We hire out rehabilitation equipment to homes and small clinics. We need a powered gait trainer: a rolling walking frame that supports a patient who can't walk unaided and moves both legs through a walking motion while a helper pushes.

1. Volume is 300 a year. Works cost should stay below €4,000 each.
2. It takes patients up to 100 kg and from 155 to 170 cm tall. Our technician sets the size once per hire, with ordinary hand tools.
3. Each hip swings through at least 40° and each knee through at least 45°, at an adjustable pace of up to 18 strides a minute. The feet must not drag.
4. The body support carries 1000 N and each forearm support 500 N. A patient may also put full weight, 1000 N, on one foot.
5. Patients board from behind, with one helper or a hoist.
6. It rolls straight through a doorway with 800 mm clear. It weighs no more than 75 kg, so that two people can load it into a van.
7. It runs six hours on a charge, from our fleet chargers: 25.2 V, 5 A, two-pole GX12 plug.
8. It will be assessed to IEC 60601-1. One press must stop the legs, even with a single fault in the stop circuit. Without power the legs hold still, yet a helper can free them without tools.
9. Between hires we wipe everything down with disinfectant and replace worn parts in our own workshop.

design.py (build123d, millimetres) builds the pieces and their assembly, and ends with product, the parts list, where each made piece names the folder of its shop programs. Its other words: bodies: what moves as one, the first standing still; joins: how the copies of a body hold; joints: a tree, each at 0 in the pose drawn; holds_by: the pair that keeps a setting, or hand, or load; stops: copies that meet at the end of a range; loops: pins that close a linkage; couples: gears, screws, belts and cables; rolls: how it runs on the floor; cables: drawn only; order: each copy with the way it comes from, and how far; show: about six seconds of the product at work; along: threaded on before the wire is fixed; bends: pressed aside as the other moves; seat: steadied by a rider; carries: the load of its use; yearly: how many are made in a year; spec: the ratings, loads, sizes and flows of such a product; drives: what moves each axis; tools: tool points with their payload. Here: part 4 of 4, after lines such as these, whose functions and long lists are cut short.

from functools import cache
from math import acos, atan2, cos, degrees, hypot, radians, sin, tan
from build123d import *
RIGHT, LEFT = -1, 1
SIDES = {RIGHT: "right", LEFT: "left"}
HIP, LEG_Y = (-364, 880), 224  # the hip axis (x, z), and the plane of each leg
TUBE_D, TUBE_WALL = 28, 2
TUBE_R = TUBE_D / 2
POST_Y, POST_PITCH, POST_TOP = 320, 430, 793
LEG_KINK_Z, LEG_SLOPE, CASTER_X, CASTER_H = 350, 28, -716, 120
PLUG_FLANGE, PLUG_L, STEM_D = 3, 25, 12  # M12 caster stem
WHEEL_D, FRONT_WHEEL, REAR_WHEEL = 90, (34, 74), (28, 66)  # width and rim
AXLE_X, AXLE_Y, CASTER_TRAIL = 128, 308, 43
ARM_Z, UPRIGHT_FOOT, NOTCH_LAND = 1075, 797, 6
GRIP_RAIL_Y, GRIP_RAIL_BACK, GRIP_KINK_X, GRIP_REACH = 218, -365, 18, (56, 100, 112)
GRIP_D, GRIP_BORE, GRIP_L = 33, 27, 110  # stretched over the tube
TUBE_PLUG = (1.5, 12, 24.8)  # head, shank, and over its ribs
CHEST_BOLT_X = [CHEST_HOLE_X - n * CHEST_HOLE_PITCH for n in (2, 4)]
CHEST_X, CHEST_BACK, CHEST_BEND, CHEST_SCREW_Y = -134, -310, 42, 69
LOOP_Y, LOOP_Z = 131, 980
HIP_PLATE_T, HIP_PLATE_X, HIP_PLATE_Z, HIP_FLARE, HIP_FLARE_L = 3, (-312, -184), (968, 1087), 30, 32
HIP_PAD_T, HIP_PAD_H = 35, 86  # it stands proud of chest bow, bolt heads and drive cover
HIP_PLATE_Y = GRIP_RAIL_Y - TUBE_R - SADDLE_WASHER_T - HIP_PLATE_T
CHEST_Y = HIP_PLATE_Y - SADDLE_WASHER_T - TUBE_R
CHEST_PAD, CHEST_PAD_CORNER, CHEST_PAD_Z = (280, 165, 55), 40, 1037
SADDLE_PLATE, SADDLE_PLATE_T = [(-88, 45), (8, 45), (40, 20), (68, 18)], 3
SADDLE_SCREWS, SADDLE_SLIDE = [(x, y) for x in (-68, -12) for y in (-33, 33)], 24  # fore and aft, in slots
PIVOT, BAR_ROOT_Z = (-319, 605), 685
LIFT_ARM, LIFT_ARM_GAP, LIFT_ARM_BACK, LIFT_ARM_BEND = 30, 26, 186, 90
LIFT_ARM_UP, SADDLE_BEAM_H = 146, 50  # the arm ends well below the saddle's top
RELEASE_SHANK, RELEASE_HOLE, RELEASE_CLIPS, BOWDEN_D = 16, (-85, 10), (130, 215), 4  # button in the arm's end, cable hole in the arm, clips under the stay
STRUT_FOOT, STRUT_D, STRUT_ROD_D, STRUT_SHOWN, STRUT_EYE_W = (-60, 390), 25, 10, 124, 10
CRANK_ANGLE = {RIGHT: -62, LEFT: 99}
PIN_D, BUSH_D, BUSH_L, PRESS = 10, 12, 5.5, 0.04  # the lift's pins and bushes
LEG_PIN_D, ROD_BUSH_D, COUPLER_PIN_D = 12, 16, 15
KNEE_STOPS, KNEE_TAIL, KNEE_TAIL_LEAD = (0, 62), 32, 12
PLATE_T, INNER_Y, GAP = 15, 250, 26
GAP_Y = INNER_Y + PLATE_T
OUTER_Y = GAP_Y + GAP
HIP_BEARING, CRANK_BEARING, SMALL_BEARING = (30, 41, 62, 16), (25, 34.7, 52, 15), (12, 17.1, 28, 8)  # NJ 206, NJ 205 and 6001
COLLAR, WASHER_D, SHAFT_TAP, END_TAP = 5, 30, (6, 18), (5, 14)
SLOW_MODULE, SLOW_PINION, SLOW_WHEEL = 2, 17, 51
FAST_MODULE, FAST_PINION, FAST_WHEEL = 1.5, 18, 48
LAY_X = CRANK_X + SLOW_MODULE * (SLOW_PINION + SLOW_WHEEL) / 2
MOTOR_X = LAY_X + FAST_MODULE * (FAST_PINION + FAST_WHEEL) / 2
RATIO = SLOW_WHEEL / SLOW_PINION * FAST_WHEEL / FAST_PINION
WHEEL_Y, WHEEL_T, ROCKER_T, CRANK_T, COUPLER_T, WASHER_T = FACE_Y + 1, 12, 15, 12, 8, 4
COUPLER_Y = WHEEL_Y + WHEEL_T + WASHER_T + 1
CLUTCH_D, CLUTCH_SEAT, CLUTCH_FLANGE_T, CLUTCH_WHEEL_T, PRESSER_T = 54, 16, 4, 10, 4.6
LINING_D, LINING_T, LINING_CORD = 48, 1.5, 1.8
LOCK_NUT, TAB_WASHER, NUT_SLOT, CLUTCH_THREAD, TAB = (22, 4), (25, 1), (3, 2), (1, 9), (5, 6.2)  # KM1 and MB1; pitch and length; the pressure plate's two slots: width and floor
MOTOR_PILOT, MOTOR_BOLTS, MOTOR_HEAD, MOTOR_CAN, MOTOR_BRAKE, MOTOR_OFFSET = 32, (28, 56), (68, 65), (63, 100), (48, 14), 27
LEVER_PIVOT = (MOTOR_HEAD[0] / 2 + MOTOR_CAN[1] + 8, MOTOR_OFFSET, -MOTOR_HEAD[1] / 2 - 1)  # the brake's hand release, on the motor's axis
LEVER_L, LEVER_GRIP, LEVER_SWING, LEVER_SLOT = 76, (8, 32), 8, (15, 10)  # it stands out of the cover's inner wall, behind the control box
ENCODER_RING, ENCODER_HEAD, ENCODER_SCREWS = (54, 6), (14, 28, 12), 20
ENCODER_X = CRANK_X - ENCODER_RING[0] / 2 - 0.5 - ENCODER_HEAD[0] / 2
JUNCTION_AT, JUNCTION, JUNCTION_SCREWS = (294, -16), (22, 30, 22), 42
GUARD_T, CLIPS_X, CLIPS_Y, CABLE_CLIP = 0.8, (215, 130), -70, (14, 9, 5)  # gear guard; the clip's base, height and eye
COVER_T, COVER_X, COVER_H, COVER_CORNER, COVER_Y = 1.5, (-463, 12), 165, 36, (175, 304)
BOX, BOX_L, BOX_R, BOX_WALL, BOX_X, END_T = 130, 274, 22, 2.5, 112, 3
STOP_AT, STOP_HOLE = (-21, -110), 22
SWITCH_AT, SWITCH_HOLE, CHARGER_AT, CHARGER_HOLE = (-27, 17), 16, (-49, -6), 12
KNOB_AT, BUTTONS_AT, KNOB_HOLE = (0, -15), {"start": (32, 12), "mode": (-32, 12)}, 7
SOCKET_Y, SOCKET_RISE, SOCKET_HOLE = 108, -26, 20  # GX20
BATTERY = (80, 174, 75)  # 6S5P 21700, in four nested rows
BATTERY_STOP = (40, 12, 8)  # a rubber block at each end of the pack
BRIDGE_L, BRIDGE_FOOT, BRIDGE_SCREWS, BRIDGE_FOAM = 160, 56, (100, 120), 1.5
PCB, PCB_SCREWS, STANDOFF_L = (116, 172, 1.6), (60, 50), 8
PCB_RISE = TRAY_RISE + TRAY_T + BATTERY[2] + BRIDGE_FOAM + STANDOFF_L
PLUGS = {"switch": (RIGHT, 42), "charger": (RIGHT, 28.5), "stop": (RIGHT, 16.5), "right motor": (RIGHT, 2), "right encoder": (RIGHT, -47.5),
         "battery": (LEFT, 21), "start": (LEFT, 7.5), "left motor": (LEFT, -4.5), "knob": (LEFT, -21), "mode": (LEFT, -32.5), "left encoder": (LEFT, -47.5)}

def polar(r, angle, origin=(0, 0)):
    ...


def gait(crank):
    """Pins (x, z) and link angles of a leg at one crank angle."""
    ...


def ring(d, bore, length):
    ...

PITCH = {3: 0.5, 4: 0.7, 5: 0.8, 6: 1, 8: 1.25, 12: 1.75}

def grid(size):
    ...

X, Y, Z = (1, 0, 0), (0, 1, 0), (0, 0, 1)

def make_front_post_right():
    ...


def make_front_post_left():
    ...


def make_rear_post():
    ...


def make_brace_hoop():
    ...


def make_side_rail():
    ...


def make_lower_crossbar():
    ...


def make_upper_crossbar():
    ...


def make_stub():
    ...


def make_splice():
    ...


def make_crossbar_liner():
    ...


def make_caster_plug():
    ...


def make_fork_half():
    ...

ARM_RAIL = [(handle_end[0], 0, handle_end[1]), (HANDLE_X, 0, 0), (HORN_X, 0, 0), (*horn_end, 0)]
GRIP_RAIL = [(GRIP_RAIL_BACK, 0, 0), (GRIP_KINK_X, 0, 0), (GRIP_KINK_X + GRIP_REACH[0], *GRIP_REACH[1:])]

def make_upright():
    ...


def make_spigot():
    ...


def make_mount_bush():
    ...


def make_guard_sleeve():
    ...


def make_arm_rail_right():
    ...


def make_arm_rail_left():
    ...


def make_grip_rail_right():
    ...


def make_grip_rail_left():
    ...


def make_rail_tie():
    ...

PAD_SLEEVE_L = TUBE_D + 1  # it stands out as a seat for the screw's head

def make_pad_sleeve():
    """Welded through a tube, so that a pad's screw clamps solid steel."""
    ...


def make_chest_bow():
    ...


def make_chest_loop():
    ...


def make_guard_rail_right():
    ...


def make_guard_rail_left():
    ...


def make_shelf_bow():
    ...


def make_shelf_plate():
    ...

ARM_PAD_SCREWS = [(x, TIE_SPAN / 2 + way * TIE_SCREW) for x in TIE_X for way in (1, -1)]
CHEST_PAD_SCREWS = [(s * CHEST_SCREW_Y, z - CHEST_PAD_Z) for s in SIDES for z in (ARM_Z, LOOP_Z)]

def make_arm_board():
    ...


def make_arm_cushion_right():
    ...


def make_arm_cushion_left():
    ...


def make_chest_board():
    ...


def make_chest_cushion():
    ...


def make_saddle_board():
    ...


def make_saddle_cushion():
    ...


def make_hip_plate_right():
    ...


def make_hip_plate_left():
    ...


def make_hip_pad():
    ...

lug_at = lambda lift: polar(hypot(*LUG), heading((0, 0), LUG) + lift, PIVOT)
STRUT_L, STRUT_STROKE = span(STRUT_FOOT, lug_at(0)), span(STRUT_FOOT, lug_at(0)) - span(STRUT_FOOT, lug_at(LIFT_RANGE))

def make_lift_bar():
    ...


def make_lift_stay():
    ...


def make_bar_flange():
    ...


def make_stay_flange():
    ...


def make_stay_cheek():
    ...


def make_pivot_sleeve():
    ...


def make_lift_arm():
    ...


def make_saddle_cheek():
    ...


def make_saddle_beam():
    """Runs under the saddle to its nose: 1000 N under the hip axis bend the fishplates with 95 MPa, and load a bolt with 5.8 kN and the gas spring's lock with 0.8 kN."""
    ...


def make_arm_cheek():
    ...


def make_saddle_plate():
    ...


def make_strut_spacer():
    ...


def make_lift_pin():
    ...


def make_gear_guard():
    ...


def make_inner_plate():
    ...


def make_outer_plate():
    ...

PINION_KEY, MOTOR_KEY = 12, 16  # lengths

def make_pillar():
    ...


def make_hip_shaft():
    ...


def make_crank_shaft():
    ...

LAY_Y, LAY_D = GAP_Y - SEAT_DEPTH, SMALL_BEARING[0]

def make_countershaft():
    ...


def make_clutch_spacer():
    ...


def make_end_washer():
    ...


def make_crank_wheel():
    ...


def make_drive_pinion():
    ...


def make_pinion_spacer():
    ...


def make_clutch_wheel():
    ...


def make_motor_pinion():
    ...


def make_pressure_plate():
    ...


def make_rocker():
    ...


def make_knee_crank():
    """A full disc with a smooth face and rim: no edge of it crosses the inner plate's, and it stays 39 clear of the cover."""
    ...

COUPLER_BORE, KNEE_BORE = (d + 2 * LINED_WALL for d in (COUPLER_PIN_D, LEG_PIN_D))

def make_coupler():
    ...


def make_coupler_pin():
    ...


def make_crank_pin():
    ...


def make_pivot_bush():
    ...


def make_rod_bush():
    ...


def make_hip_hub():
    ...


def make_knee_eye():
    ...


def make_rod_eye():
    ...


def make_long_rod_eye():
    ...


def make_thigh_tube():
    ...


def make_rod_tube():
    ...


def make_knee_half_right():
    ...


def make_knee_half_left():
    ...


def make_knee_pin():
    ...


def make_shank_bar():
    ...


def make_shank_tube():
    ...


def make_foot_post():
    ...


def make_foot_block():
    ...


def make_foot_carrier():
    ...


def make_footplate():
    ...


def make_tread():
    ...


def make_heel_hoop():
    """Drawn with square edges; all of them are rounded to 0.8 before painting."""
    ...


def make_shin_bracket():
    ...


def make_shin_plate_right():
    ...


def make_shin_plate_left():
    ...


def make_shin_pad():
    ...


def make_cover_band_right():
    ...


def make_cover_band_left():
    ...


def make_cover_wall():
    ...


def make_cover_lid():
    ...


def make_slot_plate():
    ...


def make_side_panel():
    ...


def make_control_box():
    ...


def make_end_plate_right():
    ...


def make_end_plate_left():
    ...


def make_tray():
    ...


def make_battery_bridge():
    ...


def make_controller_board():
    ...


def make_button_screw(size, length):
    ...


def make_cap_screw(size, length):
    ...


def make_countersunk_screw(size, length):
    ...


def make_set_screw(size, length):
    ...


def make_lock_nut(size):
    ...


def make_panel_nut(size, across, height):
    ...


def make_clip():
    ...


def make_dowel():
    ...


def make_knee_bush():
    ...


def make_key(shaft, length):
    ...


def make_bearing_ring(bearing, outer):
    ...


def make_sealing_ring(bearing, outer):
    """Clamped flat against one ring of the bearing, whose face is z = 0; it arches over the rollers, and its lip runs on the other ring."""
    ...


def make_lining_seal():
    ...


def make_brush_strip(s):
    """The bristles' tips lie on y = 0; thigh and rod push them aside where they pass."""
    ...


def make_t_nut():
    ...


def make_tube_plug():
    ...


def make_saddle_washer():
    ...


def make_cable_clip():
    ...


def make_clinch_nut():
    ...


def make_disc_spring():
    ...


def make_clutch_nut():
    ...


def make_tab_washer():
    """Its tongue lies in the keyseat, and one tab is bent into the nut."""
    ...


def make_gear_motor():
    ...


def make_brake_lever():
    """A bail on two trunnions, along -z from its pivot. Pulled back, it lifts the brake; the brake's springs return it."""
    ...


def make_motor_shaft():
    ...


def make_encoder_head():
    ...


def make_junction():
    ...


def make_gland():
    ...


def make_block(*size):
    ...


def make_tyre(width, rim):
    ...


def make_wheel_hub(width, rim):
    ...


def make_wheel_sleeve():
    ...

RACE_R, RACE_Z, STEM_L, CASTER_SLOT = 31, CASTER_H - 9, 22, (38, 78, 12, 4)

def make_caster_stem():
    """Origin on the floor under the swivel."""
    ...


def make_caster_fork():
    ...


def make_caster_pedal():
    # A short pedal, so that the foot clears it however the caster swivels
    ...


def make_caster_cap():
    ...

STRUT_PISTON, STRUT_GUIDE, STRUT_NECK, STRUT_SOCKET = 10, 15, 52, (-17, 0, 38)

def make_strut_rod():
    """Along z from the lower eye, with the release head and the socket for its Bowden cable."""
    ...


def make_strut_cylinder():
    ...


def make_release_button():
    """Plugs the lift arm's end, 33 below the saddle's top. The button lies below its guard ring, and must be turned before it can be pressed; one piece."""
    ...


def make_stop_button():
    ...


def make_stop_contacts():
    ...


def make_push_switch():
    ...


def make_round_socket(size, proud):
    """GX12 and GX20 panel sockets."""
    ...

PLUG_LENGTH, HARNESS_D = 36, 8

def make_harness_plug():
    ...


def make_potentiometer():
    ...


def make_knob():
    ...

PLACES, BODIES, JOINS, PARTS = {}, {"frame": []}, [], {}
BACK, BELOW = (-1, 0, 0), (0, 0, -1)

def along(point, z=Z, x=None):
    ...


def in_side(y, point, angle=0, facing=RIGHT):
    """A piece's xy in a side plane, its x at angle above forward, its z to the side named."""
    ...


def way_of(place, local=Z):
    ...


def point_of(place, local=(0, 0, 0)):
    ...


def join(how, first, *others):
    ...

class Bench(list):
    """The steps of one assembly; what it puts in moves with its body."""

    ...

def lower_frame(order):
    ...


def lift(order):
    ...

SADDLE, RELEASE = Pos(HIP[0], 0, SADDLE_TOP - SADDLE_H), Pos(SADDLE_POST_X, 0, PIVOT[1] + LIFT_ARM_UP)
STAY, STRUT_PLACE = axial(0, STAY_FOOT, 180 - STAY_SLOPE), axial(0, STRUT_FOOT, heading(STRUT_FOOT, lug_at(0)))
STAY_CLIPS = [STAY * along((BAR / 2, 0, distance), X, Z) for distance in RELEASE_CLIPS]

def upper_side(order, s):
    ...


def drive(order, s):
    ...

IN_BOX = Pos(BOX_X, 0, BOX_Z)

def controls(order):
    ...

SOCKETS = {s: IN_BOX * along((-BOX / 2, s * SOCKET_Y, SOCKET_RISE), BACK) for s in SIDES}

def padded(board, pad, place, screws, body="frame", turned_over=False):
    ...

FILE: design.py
def pads(order):
    carrier = Bench()
    bow = carrier.put("Chest bow", Pos(0, 0, ARM_Z))
    loop = carrier.put("Chest loop", Pos(CHEST_X, 0, ARM_Z), BELOW, 15)
    join("weld", bow, loop)
    for tube, z in ((bow, ARM_Z), (loop, LOOP_Z)):
        join("weld", tube, *carrier.put("Pad sleeve", [along((CHEST_X - TUBE_R, s * CHEST_SCREW_Y, z), X) for s in SIDES], X, 32))
    join("press", bow, *carrier.put("Tube plug", [along((CHEST_BACK, s * CHEST_Y, ARM_Z), X) for s in SIDES], BACK, TUBE_PLUG[1] + 4))
    chest = along((CHEST_X - TUBE_R, 0, CHEST_PAD_Z), BACK, (0, -1, 0))
    carrier.mount("chest pad", padded("Chest board", "Chest cushion", chest, CHEST_PAD_SCREWS), BACK, 40)
    carrier.screws("Black screw M6x40", [chest * Pos(*centre, -PAD_SLEEVE_L) * Rot(180, 0, 0) for centre in CHEST_PAD_SCREWS])
    order.mount("chest carrier", carrier, Z, 160)
    for s, name in SIDES.items():
        hip = Bench()
        sheet = hip.put(f"Hip plate {name}", in_side(s * HIP_PLATE_Y, (HIP_PLATE_X[1], ARM_Z), 0, s))
        join("glue", sheet, hip.put("Hip pad", in_side(s * HIP_PLATE_Y, (sum(HIP_PLATE_X) / 2, HIP_PLATE_Z[0] + 2 + HIP_PAD_H / 2), 0, -s), (0, -s, 0), 10))
        order.mount(f"{name} hip pad", hip, BACK, 200)
        order.put("Saddle washer", [in_side(s * y, (x, ARM_Z), 0, facing) for y, facing in ((HIP_PLATE_Y, -s), (HIP_PLATE_Y + HIP_PLATE_T, s)) for x in CHEST_BOLT_X], BACK, 200)
        order.bolts(6, 70, [in_side(s * (CHEST_Y - TUBE_R), (x, ARM_Z), 0, -s) for x in CHEST_BOLT_X], GRIP_RAIL_Y - CHEST_Y + TUBE_D)  # tightened to 2 N m only, as the tubes have no sleeves
        place, screws = Pos(0, s * POST_Y, ARM_Z + TUBE_R), [(x, -s * y) for x, y in ARM_PAD_SCREWS]
        order.mount(f"{name} arm pad", padded("Arm board", f"Arm cushion {name}", place, screws, turned_over=s == LEFT), Z, 30)
        order.screws("Black screw M6x40", [place * Pos(*centre, -PAD_SLEEVE_L) * Rot(180, 0, 0) for centre in screws])
        for rail, y, end, kink in (("arm rail", POST_Y, ARM_RAIL[0], ARM_RAIL[1]), ("grip rail", GRIP_RAIL_Y, GRIP_RAIL[2], GRIP_RAIL[1])):
            tip, root = (Vector(x, s * (y - across), ARM_Z + z) for x, across, z in (end, kink))
            grip = along(tip, root - tip)
            join("press", PARTS[name, rail], order.put("Grip", grip, way_of(grip, BELOW), GRIP_L + 5))
        for rail, y, (start, then) in (("arm rail", POST_Y, ARM_RAIL[:2]), ("grip rail", GRIP_RAIL_Y, GRIP_RAIL[:2])):
            end = along((start[0], s * y, ARM_Z + start[2]), Vector(then) - Vector(start))
            join("press", PARTS[name, rail], order.put("Tube plug", end, way_of(end, BELOW), TUBE_PLUG[1] + 4))
    order.mount("saddle", padded("Saddle board", "Saddle cushion", SADDLE, SADDLE_SCREWS, "saddle arm"), Z, 30)
    order.screws("Black screw M6x16", [SADDLE * Pos(*centre, -SADDLE_PLATE_T) * Rot(180, 0, 0) for centre in SADDLE_SCREWS], "saddle arm")


ORDER = Bench()
lower_frame(ORDER)
lift(ORDER)
for hand in SIDES:
    upper_side(ORDER, hand)
    drive(ORDER, hand)
controls(ORDER)
pads(ORDER)


def copies(piece, shape):
    return [place * shape for place in PLACES[piece]]


if __name__ == "__main__":
    assembly = Compound(children=[
        *copies("Front post right", make_front_post_right()),  # Front post right
        *copies("Stub", make_stub()),  # Stub
        *copies("Fork half", make_fork_half()),  # Fork half
        *copies("Rear post", make_rear_post()),  # Rear post
        *copies("Caster plug", make_caster_plug()),  # Caster plug
        *copies("Brace hoop", make_brace_hoop()),  # Brace hoop
        *copies("Side rail", make_side_rail()),  # Side rail
        *copies("Front tyre", make_tyre(*FRONT_WHEEL)),  # Front tyre
        *copies("Front hub", make_wheel_hub(*FRONT_WHEEL)),  # Front hub
        *copies("Axle sleeve", make_wheel_sleeve()),  # Axle sleeve
        *copies("Caster tyre", make_tyre(*REAR_WHEEL)),  # Caster tyre
        *copies("Caster stem", make_caster_stem()),  # Caster stem
        *copies("Caster fork", make_caster_fork()),  # Caster fork
        *copies("Caster pedal", make_caster_pedal()),  # Caster pedal
        *copies("Caster hub", make_wheel_hub(*REAR_WHEEL)),  # Caster hub
        *copies("Caster cap", make_caster_cap()),  # Caster cap
        *copies("Lower crossbar", make_lower_crossbar()),  # Lower crossbar
        *copies("Crossbar liner", make_crossbar_liner()),  # Crossbar liner
        *copies("Upper crossbar", make_upper_crossbar()),  # Upper crossbar
        *copies("Splice", make_splice()),  # Splice
        *copies("Front post left", make_front_post_left()),  # Front post left
        *copies("Lift bar", make_lift_bar()),  # Lift bar
        *copies("Pivot sleeve", make_pivot_sleeve()),  # Pivot sleeve
        *copies("Lift stay", make_lift_stay()),  # Lift stay
        *copies("Bar flange", make_bar_flange()),  # Bar flange
        *copies("Stay flange", make_stay_flange()),  # Stay flange
        *copies("Stay cheek", make_stay_cheek()),  # Stay cheek
        *copies("Pivot bush", make_pivot_bush()),  # Pivot bush
        *copies("Lift arm", make_lift_arm()),  # Lift arm
        *copies("Arm cheek", make_arm_cheek()),  # Arm cheek
        *copies("Saddle cheek", make_saddle_cheek()),  # Saddle cheek
        *copies("Saddle beam", make_saddle_beam()),  # Saddle beam
        *copies("Saddle plate", make_saddle_plate()),  # Saddle plate
        *copies("Release button", make_release_button()),  # Release button
        *copies("Lift pin", make_lift_pin()),  # Lift pin
        *copies("Strut rod", make_strut_rod()),  # Strut rod
        *copies("Strut cylinder", make_strut_cylinder()),  # Strut cylinder
        *copies("Strut spacer", make_strut_spacer()),  # Strut spacer
        *copies("Arm rail right", make_arm_rail_right()),  # Arm rail right
        *copies("Upright", make_upright()),  # Upright
        *copies("Spigot", make_spigot()),  # Spigot
        *copies("Mount bush", make_mount_bush()),  # Mount bush
        *copies("Guard sleeve", make_guard_sleeve()),  # Guard sleeve
        *copies("Rail tie", make_rail_tie()),  # Rail tie
        *copies("Pad sleeve", make_pad_sleeve()),  # Pad sleeve
        *copies("Grip rail right", make_grip_rail_right()),  # Grip rail right
        *copies("Inner plate", make_inner_plate()),  # Inner plate
        *copies("Bearing NJ206 outer ring", make_bearing_ring(HIP_BEARING, outer=True)),  # Bearing NJ206 outer ring
        *copies("Bearing NJ206 inner ring", make_bearing_ring(HIP_BEARING, outer=False)),  # Bearing NJ206 inner ring
        *copies("Bearing NJ205 outer ring", make_bearing_ring(CRANK_BEARING, outer=True)),  # Bearing NJ205 outer ring
        *copies("Bearing NJ205 inner ring", make_bearing_ring(CRANK_BEARING, outer=False)),  # Bearing NJ205 inner ring
        *copies("Bearing 6001 outer ring", make_bearing_ring(SMALL_BEARING, outer=True)),  # Bearing 6001 outer ring
        *copies("Bearing 6001 inner ring", make_bearing_ring(SMALL_BEARING, outer=False)),  # Bearing 6001 inner ring
        *copies("Seat seal NJ206", make_sealing_ring(HIP_BEARING, outer=True)),  # Seat seal NJ206
        *copies("Collar seal NJ206", make_sealing_ring(HIP_BEARING, outer=False)),  # Collar seal NJ206
        *copies("Seat seal NJ205", make_sealing_ring(CRANK_BEARING, outer=True)),  # Seat seal NJ205
        *copies("Collar seal NJ205", make_sealing_ring(CRANK_BEARING, outer=False)),  # Collar seal NJ205
        *copies("Gear motor", make_gear_motor()),  # Gear motor
        *copies("Brake lever", make_brake_lever()),  # Brake lever
        *copies("Motor shaft", make_motor_shaft()),  # Motor shaft
        *copies("Key 3x16", make_key(10, MOTOR_KEY)),  # Key 3x16
        *copies("Motor pinion", make_motor_pinion()),  # Motor pinion
        *copies("Encoder head", make_encoder_head()),  # Encoder head
        *copies("Pillar", make_pillar()),  # Pillar
        *copies("Hip shaft", make_hip_shaft()),  # Hip shaft
        *copies("Crank shaft", make_crank_shaft()),  # Crank shaft
        *copies("Encoder ring", ring(ENCODER_RING[0], CRANK_BEARING[0] + COLLAR + 0.05, ENCODER_RING[1])),  # Encoder ring
        *copies("Countershaft", make_countershaft()),  # Countershaft
        *copies("Friction disc", ring(LINING_D, CLUTCH_SEAT + 0.2, LINING_T)),  # Friction disc
        *copies("Lining seal", make_lining_seal()),  # Lining seal
        *copies("Clutch wheel", make_clutch_wheel()),  # Clutch wheel
        *copies("Pressure plate", make_pressure_plate()),  # Pressure plate
        *copies("Clutch spacer", make_clutch_spacer()),  # Clutch spacer
        *copies("Disc spring", make_disc_spring()),  # Disc spring
        *copies("Tab washer", make_tab_washer()),  # Tab washer
        *copies("Outer plate", make_outer_plate()),  # Outer plate
        *copies("Gear guard", make_gear_guard()),  # Gear guard
        *copies("Cable clip", make_cable_clip()),  # Cable clip
        *copies("Junction block", make_junction()),  # Junction block
        *copies("Rocker", make_rocker()),  # Rocker
        *copies("Coupler pin", make_coupler_pin()),  # Coupler pin
        *copies("Crank wheel", make_crank_wheel()),  # Crank wheel
        *copies("End washer", make_end_washer()),  # End washer
        *copies("Pinion spacer", make_pinion_spacer()),  # Pinion spacer
        *copies("Key 4x12", make_key(LAY_D, PINION_KEY)),  # Key 4x12
        *copies("Drive pinion", make_drive_pinion()),  # Drive pinion
        *copies("Coupler", make_coupler()),  # Coupler
        *copies("Coupler bush", ring(COUPLER_BORE + PRESS, COUPLER_PIN_D, COUPLER_T)),  # Coupler bush
        *copies("E-clip", make_clip()),  # E-clip
        *copies("Knee crank", make_knee_crank()),  # Knee crank
        *copies("Crank pin", make_crank_pin()),  # Crank pin
        *copies("Thigh tube", make_thigh_tube()),  # Thigh tube
        *copies("Hip hub", make_hip_hub()),  # Hip hub
        *copies("Knee eye", make_knee_eye()),  # Knee eye
        *copies("Knee bush", make_knee_bush()),  # Knee bush
        *copies("Rod tube", make_rod_tube()),  # Rod tube
        *copies("Rod eye", make_rod_eye()),  # Rod eye
        *copies("Long rod eye", make_long_rod_eye()),  # Long rod eye
        *copies("Rod bush", make_rod_bush()),  # Rod bush
        *copies("Knee half right", make_knee_half_right()),  # Knee half right
        *copies("Shank bar", make_shank_bar()),  # Shank bar
        *copies("Knee half left", make_knee_half_left()),  # Knee half left
        *copies("Shin bracket", make_shin_bracket()),  # Shin bracket
        *copies("Shin plate right", make_shin_plate_right()),  # Shin plate right
        *copies("Shin pad", make_shin_pad()),  # Shin pad
        *copies("Shank tube", make_shank_tube()),  # Shank tube
        *copies("Foot carrier", make_foot_carrier()),  # Foot carrier
        *copies("Foot block", make_foot_block()),  # Foot block
        *copies("Foot post", make_foot_post()),  # Foot post
        *copies("Footplate", make_footplate()),  # Footplate
        *copies("Heel hoop", make_heel_hoop()),  # Heel hoop
        *copies("Tread", make_tread()),  # Tread
        *copies("Knee pin", make_knee_pin()),  # Knee pin
        *copies("Cover band right", make_cover_band_right()),  # Cover band right
        *copies("Cover wall", make_cover_wall()),  # Cover wall
        *copies("Cable gland", make_gland()),  # Cable gland
        *copies("Brush strip right", make_brush_strip(RIGHT)),  # Brush strip right
        *copies("Brush strip left", make_brush_strip(LEFT)),  # Brush strip left
        *copies("Cover lid", make_cover_lid()),  # Cover lid
        *copies("Slot plate", make_slot_plate()),  # Slot plate
        *copies("Side panel", make_side_panel()),  # Side panel
        *copies("Arm rail left", make_arm_rail_left()),  # Arm rail left
        *copies("Grip rail left", make_grip_rail_left()),  # Grip rail left
        *copies("Shin plate left", make_shin_plate_left()),  # Shin plate left
        *copies("Cover band left", make_cover_band_left()),  # Cover band left
        *copies("Shelf bow", make_shelf_bow()),  # Shelf bow
        *copies("Guard rail right", make_guard_rail_right()),  # Guard rail right
        *copies("Guard rail left", make_guard_rail_left()),  # Guard rail left
        *copies("Shelf plate", make_shelf_plate()),  # Shelf plate
        *copies("Tray", make_tray()),  # Tray
        *copies("Battery stop", make_block(*BATTERY_STOP)),  # Battery stop
        *copies("Battery", make_block(*BATTERY)),  # Battery
        *copies("Battery bridge", make_battery_bridge()),  # Battery bridge
        *copies("Standoff M3x8", ring(4.2, 3, STANDOFF_L)),  # Standoff M3x8
        *copies("Battery pad", make_block(40, BRIDGE_L - 20, BRIDGE_FOAM)),  # Battery pad
        *copies("Controller board", make_controller_board()),  # Controller board
        *copies("Control box", make_control_box()),  # Control box
        *copies("Stop button", make_stop_button()),  # Stop button
        *copies("Stop contacts", make_stop_contacts()),  # Stop contacts
        *copies("Harness socket", make_round_socket(SOCKET_HOLE, 8)),  # Harness socket
        *copies("End plate right", make_end_plate_right()),  # End plate right
        *copies("Main switch", make_push_switch()),  # Main switch
        *copies("Charging socket", make_round_socket(CHARGER_HOLE, 14)),  # Charging socket
        *copies("End plate left", make_end_plate_left()),  # End plate left
        *copies("Push button", make_push_switch()),  # Push button
        *copies("Lamp button", make_push_switch()),  # Lamp button
        *copies("Potentiometer", make_potentiometer()),  # Potentiometer
        *copies("Speed knob", make_knob()),  # Speed knob
        *copies("Harness plug", make_harness_plug()),  # Harness plug
        *copies("Chest bow", make_chest_bow()),  # Chest bow
        *copies("Chest loop", make_chest_loop()),  # Chest loop
        *copies("Tube plug", make_tube_plug()),  # Tube plug
        *copies("Chest board", make_chest_board()),  # Chest board
        *copies("Chest cushion", make_chest_cushion()),  # Chest cushion
        *copies("Hip plate right", make_hip_plate_right()),  # Hip plate right
        *copies("Hip pad", make_hip_pad()),  # Hip pad
        *copies("Saddle washer", make_saddle_washer()),  # Saddle washer
        *copies("Arm board", make_arm_board()),  # Arm board
        *copies("Arm cushion right", make_arm_cushion_right()),  # Arm cushion right
        *copies("Grip", ring(GRIP_D, GRIP_BORE, GRIP_L)),  # Grip
        *copies("Hip plate left", make_hip_plate_left()),  # Hip plate left
        *copies("Arm cushion left", make_arm_cushion_left()),  # Arm cushion left
        *copies("Saddle board", make_saddle_board()),  # Saddle board
        *copies("Saddle cushion", make_saddle_cushion()),  # Saddle cushion
        *copies("Black screw M5x10", make_button_screw(5, 10)),  # Black screw M5x10
        *copies("Black screw M6x16", make_button_screw(6, 16)),  # Black screw M6x16
        *copies("Black screw M6x40", make_button_screw(6, 40)),  # Black screw M6x40
        *copies("Button screw M3x6", make_button_screw(3, 6)),  # Button screw M3x6
        *copies("Button screw M4x10", make_button_screw(4, 10)),  # Button screw M4x10
        *copies("Button screw M4x12", make_button_screw(4, 12)),  # Button screw M4x12
        *copies("Button screw M4x25", make_button_screw(4, 25)),  # Button screw M4x25
        *copies("Button screw M4x8", make_button_screw(4, 8)),  # Button screw M4x8
        *copies("Button screw M5x10", make_button_screw(5, 10)),  # Button screw M5x10
        *copies("Button screw M5x12", make_button_screw(5, 12)),  # Button screw M5x12
        *copies("Button screw M5x30", make_button_screw(5, 30)),  # Button screw M5x30
        *copies("Button screw M6x40", make_button_screw(6, 40)),  # Button screw M6x40
        *copies("Button screw M6x45", make_button_screw(6, 45)),  # Button screw M6x45
        *copies("Button screw M6x70", make_button_screw(6, 70)),  # Button screw M6x70
        *copies("Button screw M8x45", make_button_screw(8, 45)),  # Button screw M8x45
        *copies("Button screw M8x50", make_button_screw(8, 50)),  # Button screw M8x50
        *copies("Button screw M8x60", make_button_screw(8, 60)),  # Button screw M8x60
        *copies("Cap screw M3x20", make_cap_screw(3, 20)),  # Cap screw M3x20
        *copies("Cap screw M6x25", make_cap_screw(6, 25)),  # Cap screw M6x25
        *copies("Cap screw M6x55", make_cap_screw(6, 55)),  # Cap screw M6x55
        *copies("Cap screw M8x30", make_cap_screw(8, 30)),  # Cap screw M8x30
        *copies("Clinch nut M4", make_clinch_nut()),  # Clinch nut M4
        *copies("Clutch nut", make_clutch_nut()),  # Clutch nut
        *copies("Countersunk screw M5x16", make_countersunk_screw(5, 16)),  # Countersunk screw M5x16
        *copies("Countersunk screw M6x20", make_countersunk_screw(6, 20)),  # Countersunk screw M6x20
        *copies("Dowel 5x16", make_dowel()),  # Dowel 5x16
        *copies("Gland nut", make_panel_nut(16, 22, 5)),  # Gland nut
        *copies("Lock nut M4", make_lock_nut(4)),  # Lock nut M4
        *copies("Lock nut M5", make_lock_nut(5)),  # Lock nut M5
        *copies("Lock nut M6", make_lock_nut(6)),  # Lock nut M6
        *copies("Lock nut M8", make_lock_nut(8)),  # Lock nut M8
        *copies("Panel nut M12", make_panel_nut(12, 15, 3)),  # Panel nut M12
        *copies("Panel nut M16", make_panel_nut(16, 19, 3)),  # Panel nut M16
        *copies("Panel nut M20", make_panel_nut(20, 23, 3)),  # Panel nut M20
        *copies("Panel nut M7", make_panel_nut(7, 10, 2)),  # Panel nut M7

        *copies("Set screw M4x6", make_set_screw(4, 6)),  # Set screw M4x6
        *copies("T-nut M6", make_t_nut()),  # T-nut M6
        *copies("Wide washer M5", ring(15, 5.3, 1.2)),  # Wide washer M5
    ])


WHITE, BLACK, SOFT = "#f2f3ee paint", "#38383a paint", "#333335 rubber"
S235, S355, C45, CRMO, AL6061, AL5052 = "mild steel S235", "structural steel S355", "steel C45", "alloy steel 42CrMo4", "aluminium 6061-T6", "aluminium 5052-H32"
FREE_CUTTING = "free-cutting steel 11SMnPb30"


def made(material, finish, *names):
    return {name: {"folder": name.lower().replace(" ", "_"), "material": material, "finish": finish} for name in names}


def handed(*names):
    return [f"{name} {side}" for name in names for side in SIDES.values()]


def thread(male, d, pitch, start, end, at=(0, 0)):
    return {"male": male, "d": d, "pitch": pitch, "from": [*at, start], "to": [*at, end]}


def unit(name, material, finish, grams, *threads):
    return {"bought": name, "material": material, "finish": finish, "grams": grams, **({"threads": list(threads)} if threads else {})}


STANDARDS = {"Button screw": "ISO7380", "Black screw": "ISO7380", "Cap screw": "ISO4762", "Countersunk screw": "ISO10642", "Set screw": "ISO4026", "Lock nut": "ISO10511"}
FASTENERS = {name: {"bought": f"{STANDARDS[kind]} {size}", "finish": "blackened steel" if kind == "Black screw" else "zinc steel"}
             for name in PLACES for kind, _, size in [name.rpartition(" ")] if kind in STANDARDS}
WHEEL, CASTER = "wheel 90 x 34 with ball bearings and axle sleeve, 100 kg", "swivel caster 90 x 28 with total-lock brake and M12 stem, 100 kg"
MOTOR = "worm gear motor 17 V 6 A, 144 rpm, 4 N m, with spring-applied brake 24 V 7 W that opens from 17 V and holds 10 N m at the output, and hand release lever"
ENCODER = "absolute magnetic ring encoder 5 V, SSI, bore 30"
STRUT, STOP = "lockable gas spring 10/25 with Bowden release head, 600 N, rigid to 7 kN when locked", "emergency stop switch 22 mm, latching, two normally closed contacts, 24 V 3 A"

PIECES = {
    **made(S355, WHITE, *handed("Front post"), "Rear post", "Side rail", "Stub", "Spigot", "Upright", "Lift bar", "Lift stay", "Lift arm", "Arm cheek", "Saddle cheek", "Saddle beam"),
    **made(CRMO, WHITE, "Lower crossbar", "Upper crossbar"),  # not welded; 320 MPa at their holes under the saddle's load
    **made(S355, "zinc steel", "Crossbar liner", "Splice"),
    **made(S235, WHITE, "Pad sleeve", "Brace hoop", "Caster plug", "Fork half", "Mount bush", "Guard sleeve", *handed("Arm rail", "Grip rail", "Guard rail"), "Rail tie", "Chest bow", "Chest loop", "Shelf bow",
           "Shelf plate", "Bar flange", "Stay flange", "Stay cheek", "Pivot sleeve", "Saddle plate"),
    **made("plywood", BLACK, "Arm board", "Chest board", "Saddle board"),
    **made("foam", SOFT, *handed("Arm cushion"), "Chest cushion", "Saddle cushion", "Hip pad", "Shin pad"),  # integral-skin polyurethane, so none has a cover
    **made(S235, BLACK, *handed("Shin plate"), "Rod tube"),
    **made(S355, BLACK, "Shin bracket", "Rod eye", "Long rod eye", "Shank tube", "Foot block", "Foot carrier"),
    **made(CRMO, BLACK, "Hip hub", "Thigh tube", "Knee eye", "Shank bar", "Foot post"),  # 315 MPa in the foot post under 1000 N on the forefoot
    **made(AL6061, BLACK, *handed("Knee half"), "Footplate"),
    **made("rubber NR", SOFT, "Tread"),
    **made(AL5052, BLACK, "Heel hoop", *handed("Cover band", "Hip plate"), "Cover wall", "Slot plate", "Side panel"),
    **made(AL5052, "#c3c9d1 paint", "Cover lid"),
    **made(AL6061, "aluminium", "Inner plate", "Outer plate"),
    **made(C45, "blackened steel", "Crank shaft", "Countershaft", "Crank wheel", "Clutch wheel", "Pressure plate"),
    **made(CRMO, "blackened steel", "Hip shaft", "Drive pinion", "Motor pinion"),
    **made(CRMO, "zinc steel", "Coupler pin", "Crank pin", "Knee pin", "Lift pin", "Rocker", "Knee crank"),
    **made(S355, "zinc steel", "Coupler"),
    **made(FREE_CUTTING, "zinc steel", "Pillar", "Clutch spacer", "End washer", "Strut spacer", "Pinion spacer"),
    **made("sintered bronze", "phosphor bronze", "Pivot bush", "Rod bush"),  # turned from oil-filled bar
    **made("aluminium 6063-T6", "aluminium", "Control box"),
    **made(AL5052, "aluminium", *handed("End plate"), "Tray", "Battery bridge", "Gear guard"),
    **made("FR4", "green plastic", "Controller board"),
    **FASTENERS,
    **{f"Bearing 6001 {which} ring": {"bought": "BEARING 6001"} for which in ("inner", "outer")},
    **{f"Bearing NJ{size} {which} ring": unit(f"cylindrical roller bearing NJ {size} E, packed with grease", "bearing steel 100Cr6", "steel", grams)
       for size, which, grams in ((206, "outer", 140), (206, "inner", 60), (205, "outer", 95), (205, "inner", 45))},
    **{f"{where} seal NJ{size}": unit(f"Nilos sealing ring 6{size} {kind}", "steel", "zinc steel", grams) for where, kind in (("Seat", "JV"), ("Collar", "AV")) for size, grams in ((206, 6), (205, 4))},
    "Lining seal": {"bought": f"ORING {LINING_D}x{LINING_CORD}", "material": "rubber NBR"},
    **{f"Key {w}x{length}": {"bought": f"parallel key DIN 6885 B {w} x {w} x {length}", "material": CRMO, "finish": "steel"} for w, length in ((3, MOTOR_KEY), (4, PINION_KEY))},
    "E-clip": {"bought": "DIN6799 10"},
    "Dowel 5x16": {"bought": "ISO2338 5x16"},
    "Coupler bush": unit("PTFE-lined wrapped bush 15 x 17 x 8", "steel", "zinc steel", 3),
    "Knee bush": unit("PTFE-lined flanged bush 12 x 14 x 7", "steel", "phosphor bronze", 3),
    "Clinch nut M4": {"bought": "CLINCH M4"},
    "Standoff M3x8": {"bought": "STANDOFF M3x8"},
    "Cable gland": {"bought": "GLAND M16", "finish": "black plastic"},
    "Gland nut": unit("gland lock nut M16 x 1.5", "PA6", "black plastic", 2, thread(False, 16, 1.5, 0, 5)),
    "Wide washer M5": unit("washer ISO 7093 M5", "steel", "zinc steel", 1.5),
    "Saddle washer": unit("saddle washer M6, 20 across, for 28 mm tube", "PA6", "white plastic", 0.8),
    "T-nut M6": unit("pronged T-nut M6 x 9", "steel", "zinc steel", 3, thread(False, 6, 1, -1, 9)),
    "Grip": unit("foam handle grip 27 x 33 x 110", "foam", SOFT, 12),
    "Tube plug": unit("ribbed tube plug for 28 x 2", "TPE", "black plastic", 3),
    "Cable clip": unit("self-adhesive cable clip for 4 mm cable", "PA6", "black plastic", 1),
    **{name: {**unit("self-adhesive brush strip 38 x 1.5, nylon bristles of 0.15", "PA6", SOFT, 8), "flexible": True} for name in handed("Brush strip")},
    "Battery pad": unit("self-adhesive foam pad 2 mm, squeezed to 1.5", "foam", SOFT, 2),
    "Battery stop": unit("self-adhesive rubber buffer 40 x 12 x 8", "rubber", SOFT, 5),
    "Front tyre": unit(WHEEL, "TPU", "#414144 rubber", 85),
    "Front hub": unit(WHEEL, "PP", "white plastic", 110),
    "Axle sleeve": unit(WHEEL, "steel", "zinc steel", 20),
    "Caster stem": unit(CASTER, "steel", "#414144 paint", 130, thread(True, STEM_D, PITCH[STEM_D], CASTER_H, CASTER_H + STEM_L)),
    "Caster fork": unit(CASTER, "steel", "#414144 paint", 330),
    "Caster pedal": unit(CASTER, "PA6", "#e98a28 plastic", 30),
    "Caster cap": unit(CASTER, "PP", "white plastic", 1),
    "Caster tyre": unit(CASTER, "TPU", "#414144 rubber", 85),
    "Caster hub": unit(CASTER, "PP", "white plastic", 110),
    "Strut rod": unit(STRUT, "steel", "chrome", 170),
    "Strut cylinder": unit(STRUT, "steel", "#2c2c2e paint", 350),
    "Release button": unit("guarded twist-lock push button in a ribbed plug, with Bowden cable, for a lockable gas spring", "TPE", "black plastic", 30),
    "Gear motor": unit(MOTOR, "aluminium", "dark grey paint", 1750, *[thread(False, 6, 1, 0, -13, centre) for centre in grid(MOTOR_BOLTS)]),
    "Motor shaft": unit(MOTOR, "steel", "steel", 33),
    "Brake lever": unit(MOTOR, "steel", "blackened steel", 30),
    "Encoder ring": unit(ENCODER, "steel", "blackened steel", 60),
    "Encoder head": unit(ENCODER, "PBT-GF30", "black plastic", 10),
    "Junction block": unit("junction block, 2 power, 2 brake and 4 signal poles, keyed plugs, 10 A", "PA6", "green plastic", 20),
    "Friction disc": unit("clutch friction disc 48 x 16.2 x 1.5", "phenolic laminate", "brown plastic", 4),
    "Disc spring": unit("disc spring 28 x 12.2 x 1.5, free height 2.25", "spring steel", "blackened steel", 6),
    "Tab washer": unit("tab washer MB1", "steel", "steel", 2),
    "Clutch nut": unit("shaft nut KM1 M12 x 1", "steel", "steel", 7, thread(False, LAY_D, CLUTCH_THREAD[0], 0, LOCK_NUT[1])),
    "Battery": unit("lithium-ion battery pack 21.6 V 25 Ah with protection board and thermistor", "PVC", "blue plastic", 2250),  # PVC is its sleeve
    "Stop button": unit(STOP, "PA6", "#f4500f plastic", 20, thread(True, STOP_HOLE, 1, 0, -12)),
    "Stop contacts": unit("contact block for the stop switch, two normally closed contacts with positive opening, 24 V 3 A", "PA6", "black plastic", 30, thread(False, STOP_HOLE, 1, 0, -11)),
    "Main switch": unit("latching push switch 16 mm, 30 V 15 A", "stainless steel 304", "grey paint", 15, thread(True, SWITCH_HOLE, 1, 0, -20)),
    "Push button": unit("momentary push button 16 mm, 24 V 2 A", "stainless steel 304", "steel", 15, thread(True, SWITCH_HOLE, 1, 0, -20)),
    "Lamp button": unit("momentary push button 16 mm, 24 V 2 A, with ring lamp 5 V 10 mA", "stainless steel 304", "steel", 15, thread(True, SWITCH_HOLE, 1, 0, -20)),
    "Charging socket": unit("GX12 charging socket, 2 poles, 25.2 V 5 A", "zinc", "white plastic", 8, thread(True, CHARGER_HOLE, 1, 0, -9)),
    "Harness socket": unit("GX20 panel socket, 10 poles, keyed, 5 A a pole", "zinc", "chrome", 18, thread(True, SOCKET_HOLE, 1, 0, -9), thread(True, SOCKET_HOLE, 1, 2, 8)),
    "Harness plug": unit("GX20 cable plug, 10 poles, keyed, 5 A a pole", "zinc", "black plastic", 30, thread(False, SOCKET_HOLE, 1, 2.5, 8.2)),
    "Panel nut M20": unit("panel nut M20 x 1", "brass C360", "chrome", 4, thread(False, 20, 1, 0, 3)),
    "Panel nut M16": unit("panel nut M16 x 1", "brass C360", "chrome", 3, thread(False, 16, 1, 0, 3)),
    "Panel nut M12": unit("panel nut M12 x 1", "brass C360", "chrome", 2, thread(False, 12, 1, 0, 3)),
    "Panel nut M7": unit("panel nut M7 x 0.75", "brass C360", "chrome", 1, thread(False, 7, 0.75, 0, 2)),
    "Potentiometer": unit("potentiometer 10 k, 16 mm, 5 V", "steel", "zinc steel", 8, thread(True, KNOB_HOLE, 0.75, 0, 7)),
    "Speed knob": unit("push-on knob 20 mm for a knurled 6 mm shaft", "ABS", "black plastic", 4),
}


def hinge(name, on, moves, point, y=0, axis=(0, -1, 0), **more):
    return {"name": name, "type": "hinge", "on": on, "moves": moves, "at": [point[0], y, point[1]], "axis": list(axis), **more}


def pin_loop(bodies, point, y=0):
    return {"between": bodies, "at": [point[0], y, point[1]], "axis": [0, -1, 0]}


def knee_range(s):
    return [round(bend - gait(CRANK_ANGLE[s])["bend"], 2) for bend in KNEE_STOPS]


def leg_joints(s):
    name, pose, y = SIDES[s], gait(CRANK_ANGLE[s]), s * LEG_Y
    swing = [round(limit(gait(crank)["hip"] for crank in range(360)) - pose["hip"], 1) for limit in (min, max)]
    own = lambda joint, on, point, level, **more: hinge(f"{name} {joint}", on if on == "frame" else f"{name} {on}", f"{name} {joint}", point, s * level, **more)
    return [own("crank", "frame", pose["centre"], OUTER_Y),
            own("countershaft", "frame", (HIP[0] + LAY_X, HIP[1]), OUTER_Y),
            own("motor", "frame", (HIP[0] + MOTOR_X, HIP[1]), INNER_Y),
            hinge(f"{name} hip", "frame", f"{name} thigh", HIP, s * GAP_Y, range=swing),
            hinge(f"{name} knee", f"{name} thigh", f"{name} shank", pose["knee"], y, Y, range=knee_range(s)),
            own("coupler", "crank", pose["hip_pin"], COUPLER_Y + COUPLER_T / 2),
            own("rod", "crank", pose["crank_pin"], LEG_Y),
            own("brake lever", "frame", PARTS[name, "lever pivot"][::2], INNER_Y + LEVER_PIVOT[2], axis=(0, 0, -s), range=[0, LEVER_SWING], holds_by="hand"),
            own("front wheel", "frame", (AXLE_X, WHEEL_D / 2), AXLE_Y, axis=Y),
            own("caster", "frame", (CASTER_X, RACE_Z), POST_Y, axis=Z),
            own("rear wheel", "caster", (CASTER_X + CASTER_TRAIL, WHEEL_D / 2), POST_Y, axis=Y)]


def in_box(*points):
    return [["frame", point_of(IN_BOX, point), list(way)] for point, way in points]


def board_lead(plug, d, *points):
    end, x = PLUGS[plug]
    return {"d": d, "finish": "black rubber", "through": in_box(((x, end * PCB[1] / 2, PCB_RISE + PCB[2] + 4), (0, end, 0)), *points)}


def drive_cables(s):
    name, out, socket = SIDES[s], (0, s, 0), (10 - BOX / 2 + 4, s * SOCKET_Y, SOCKET_RISE)
    on_plate = lambda x, y, level, way: ["frame", [HIP[0] + x, s * level, HIP[1] - s * y], [way[0], s * way[2], -s * way[1]]]
    (jx, jy), level = JUNCTION_AT, OUTER_Y - JUNCTION[2] / 2
    return [
        board_lead(f"{name} motor", 4, ((PLUGS[f"{name} motor"][1], s * 102, 14), BELOW), ((-24, s * 106, SOCKET_RISE + 1), BACK), (socket, BACK)),
        board_lead(f"{name} encoder", 3, ((-46, s * 99, 24), BELOW), ((-40, s * 100, -10), BELOW), (socket, BACK)),
        {"d": HARNESS_D, "finish": "black rubber", "through": [["frame", point_of(SOCKETS[s], (0, 0, PLUG_LENGTH)), list(BACK)], on_plate(jx, jy, COVER_Y[0] - 25, Z), on_plate(jx, jy, COVER_Y[0] + 10, Z),
                                                                on_plate(jx, jy, OUTER_Y - JUNCTION[2], Z)]},
        {"d": 5, "finish": "black rubber", "through": [on_plate(jx + JUNCTION[0] / 2, jy, level, X), on_plate(jx + 36, jy + 20, level - 14, (0, 0.7, -0.7)), on_plate(jx + 36, MOTOR_OFFSET, INNER_Y - 2, BELOW)]},
        {"d": 3, "finish": "black rubber", "through": [on_plate(jx - JUNCTION[0] / 2, jy, level, BACK), *[on_plate(x, CLIPS_Y, OUTER_Y - GUARD_T - CABLE_CLIP[2], BACK) for x in CLIPS_X],
                                                       on_plate(ENCODER_X, -ENCODER_HEAD[1] / 2, GAP_Y + ENCODER_HEAD[2] / 2, Y)]},
    ]


def release_cable():
    """From the button down inside the arm behind its bolts, out past the pivot and along under the stay to the gas spring's head."""
    in_arm = lambda point, way: ["saddle arm", point_of(Pos(PIVOT[0], 0, PIVOT[1]), point), list(way)]
    bend = polar(LIFT_ARM_BEND - 4, 225, (LIFT_ARM_BEND - LIFT_ARM_BACK, LIFT_ARM_BEND))
    return {"d": BOWDEN_D, "finish": "white plastic", "through": [
        *[in_arm((-LIFT_ARM_BACK - BOWDEN_D, 0, z), BELOW) for z in (LIFT_ARM_UP - RELEASE_SHANK, LIFT_ARM_BEND)], in_arm((bend[0], -4, bend[1]), (0.7071, 0, -0.7071)),
        in_arm((RELEASE_HOLE[0] - 16, -2, 1), (0.8, 0.6, 0)), in_arm((RELEASE_HOLE[0], LIFT_ARM / 2 - 1, 0), (0.5, 0.866, 0)), in_arm((-20, 30, 0), X),
        *[["frame", point_of(clip, (0, 0, CABLE_CLIP[2])), way_of(STAY, BELOW)] for clip in STAY_CLIPS[::-1]],
        ["strut rod", point_of(STRUT_PLACE, STRUT_SOCKET), way_of(STRUT_PLACE, BELOW)]]}


END_IN = BOX_L / 2 + END_T  # the end plates' outer faces
STEP_SYNC = 180 - (CRANK_ANGLE[LEFT] - CRANK_ANGLE[RIGHT])

product = {
    "name": "Powered gait trainer",
    "yearly": 300,
    "pieces": PIECES,
    "bodies": BODIES,
    "joins": JOINS,  # welds are MIG on steel and TIG on the aluminium covers; glue on a screw is medium threadlocker, and on the hip hub epoxy
    # The settings that are bolted (frame and saddle height, thigh and shank length, chest pad, shin plates) are no joints here
    "joints": [
        *leg_joints(RIGHT), *leg_joints(LEFT),
        hinge("strut foot", "frame", "strut rod", STRUT_FOOT),
        {"name": "strut", "type": "slide", "on": "strut rod", "moves": "strut cylinder", "at": point_of(STRUT_PLACE, (0, 0, STRUT_SHOWN)),
         "axis": way_of(STRUT_PLACE), "range": [-round(STRUT_STROKE, 2), 0], "holds_by": ["Strut rod-1", "Strut cylinder-1"]},
        hinge("lift", "frame", "saddle arm", PIVOT),  # the gas spring's stroke ends its travel
    ],
    "stops": [{"joint": "strut", "at": end, "between": ["Strut rod-1", "Strut cylinder-1"]} for end in (-round(STRUT_STROKE, 2), 0)]
             + [{"joint": f"{name} knee", "at": end, "between": [PARTS[name, "Knee eye"], PARTS[name, "knee half"]]} for s, name in SIDES.items() for end in knee_range(s)],
    "bends": [[brush, PARTS[name, piece]] for name in SIDES.values() for brush in PARTS[name, "brushes"] for piece in ("Thigh tube", "Hip hub", "Rod tube", "Rod eye")],
    "loops": [pin_loop(["strut cylinder", "saddle arm"], lug_at(0)),
              *[pin_loop([f"{name} coupler", f"{name} thigh"], gait(CRANK_ANGLE[s])["rocker_pin"], s * (COUPLER_Y + COUPLER_T / 2)) for s, name in SIDES.items()],
              *[pin_loop([f"{name} rod", f"{name} shank"], gait(CRANK_ANGLE[s])["rod_pin"], s * LEG_Y) for s, name in SIDES.items()]],
    "couples": [{"follows": f"{name} {follows}", "drive": f"{name} {drives}", "ratio": -ratio, "between": [PARTS[name, pinion], PARTS[name, wheel]]}
                for name in SIDES.values() for follows, drives, ratio, pinion, wheel in (("countershaft", "crank", SLOW_WHEEL / SLOW_PINION, "drive pinion", "crank wheel"),
                                                                                          ("motor", "countershaft", FAST_WHEEL / FAST_PINION, "motor pinion", "clutch wheel"))],
    # 4 N m x 8 x 0.92 at the crank, 40 N m at the 8.2 A limit, and 144 rpm from 17 V. The controller lowers that limit by crank angle, where the linkage multiplies most.
    # Whatever the firmware does, a latching trip on the board cuts both motors at 9.4 A, 46 N m, or at a mean 20 V; the controller stays below 19 V.
    # The drive moves the leg, and the saddle carries the body. The worm doesn't lock itself: the motor's brake is good for 80 N m at the crank without power, but the clutch slips first, at 68 to 75 N m.
    "drives": [{"joint": f"{name} crank", "by": PARTS[name, "motor"], "rated": 29, "peak": 40, "speed": 144 * 6 / RATIO, "brake": True} for name in SIDES.values()],
    "tools": [{"on": PARTS[name, "footplate"], "at": PARTS[name, "sole"], "payload_kg": 16} for name in SIDES.values()],  # one leg of a 100 kg patient
    "rolls": {"along": [1, 0, 0], "wheels": [[f"{name} {end} wheel", PARTS[name, f"{end} tyre"]] for name in SIDES.values() for end in ("front", "rear")]},
    # Rails: battery 21.6 V (25.2 V full), 15 A fuse and main switch, on XT60 plugs of opposite sex; from it, through two relays in series, the motor rail of 2 x 6 A (8.2 A each at the limit, but 13 A together);
    # through a 1.5 A fuse the brake rail; and through a 1 A fuse the first relay's coil and the board's converter, 5 V 0.5 A.
    # The first relay charges the motor rail through 47 ohms (0.5 A), and the second then bridges them. From the rail's rise the controller finds a welded contact at each start.
    # Each gear motor: its own bridge of four 60 V 35 A MOSFETs with a shunt and a 10 A fuse in each lead, by XT30 plug, harness socket, ten-core harness (two 5 A cores a pole), junction block and motor lead.
    # Each brake: 0.3 A from the brake rail, which the motors can't feed, through a MOSFET, by the encoder's plug, two cores of the harness and the motor lead. Each crank encoder: 5 V and SSI to the microcontroller, by the other four cores.
    # Stop switch: two normally closed contacts on a four-core lead. One feeds the first relay's coil; the other the second relay's coil and both brakes. The microcontroller reads both.
    # Charging socket: behind the fuse and a diode, sensed to block training. A buzzer and the mode button's lamp warn of a low battery, and the legs are parked before it cuts out.
    # Speed knob, start and mode buttons: inputs of the microcontroller, on unlike plugs (JST PH of 3 poles, XH of 2, XH of 3). Every electric lead below has two cores or more.
    "cables": [
        *drive_cables(RIGHT), *drive_cables(LEFT), release_cable(),
        board_lead("battery", 5, ((PLUGS["battery"][1], 108, 12), BELOW), ((16, BATTERY[1] / 2, -16), (0, -1, 0))),
        board_lead("switch", 5, ((30, -112, 26), (-0.7, -0.4, -0.6)), ((SWITCH_AT[0] + 6, 26 - END_IN, SWITCH_AT[1]), BACK)),
        board_lead("charger", 3.5, ((20, -102, 14), BELOW), ((-14, -124, CHARGER_AT[1]), BACK), ((CHARGER_AT[0] + 4, 12 - END_IN, CHARGER_AT[1]), BACK)),
        board_lead("stop", 3, ((STOP_AT[0] + 15, STOP_AT[1], PCB_RISE + PCB[2] + 8), BACK)),
        *[board_lead(button, 2.5, (((PLUGS[button][1] + x) / 2 - 6, 96, 24), BELOW), ((x, END_IN - 30, z), Y)) for button, (x, z) in BUTTONS_AT.items()],
        board_lead("knob", 2.5, ((-16, 108, 14), BELOW), ((KNOB_AT[0], BOX_L / 2 - 10, KNOB_AT[1]), Y)),
    ],
    "order": list(ORDER),
    "carries": [{"on": ["Saddle cushion-1"], "newtons": 1000}],
    "seat": "Saddle cushion-1",
    "show": [
        {"move": {"strut": -60}, "seconds": 0.8},
        {"move": {"strut": 0, "left crank": STEP_SYNC}, "seconds": 1},
        {"move": {"right crank": 540, "left crank": 540 + STEP_SYNC, "roll": 600}, "seconds": 5, "steady": True},  # a helper pushes; the wheels have no drive
    ],
    "spec": {"grams": 56350, "volts": 21.6, "watts": 70, "run_hours": 6,
             "loads": [{"on": PARTS["left", "footplate"], "newtons": 1000, "way": list(BELOW)}, *[{"on": f"Arm cushion {name}-1", "newtons": 500, "way": list(BELOW)} for name in SIDES.values()]]},
}
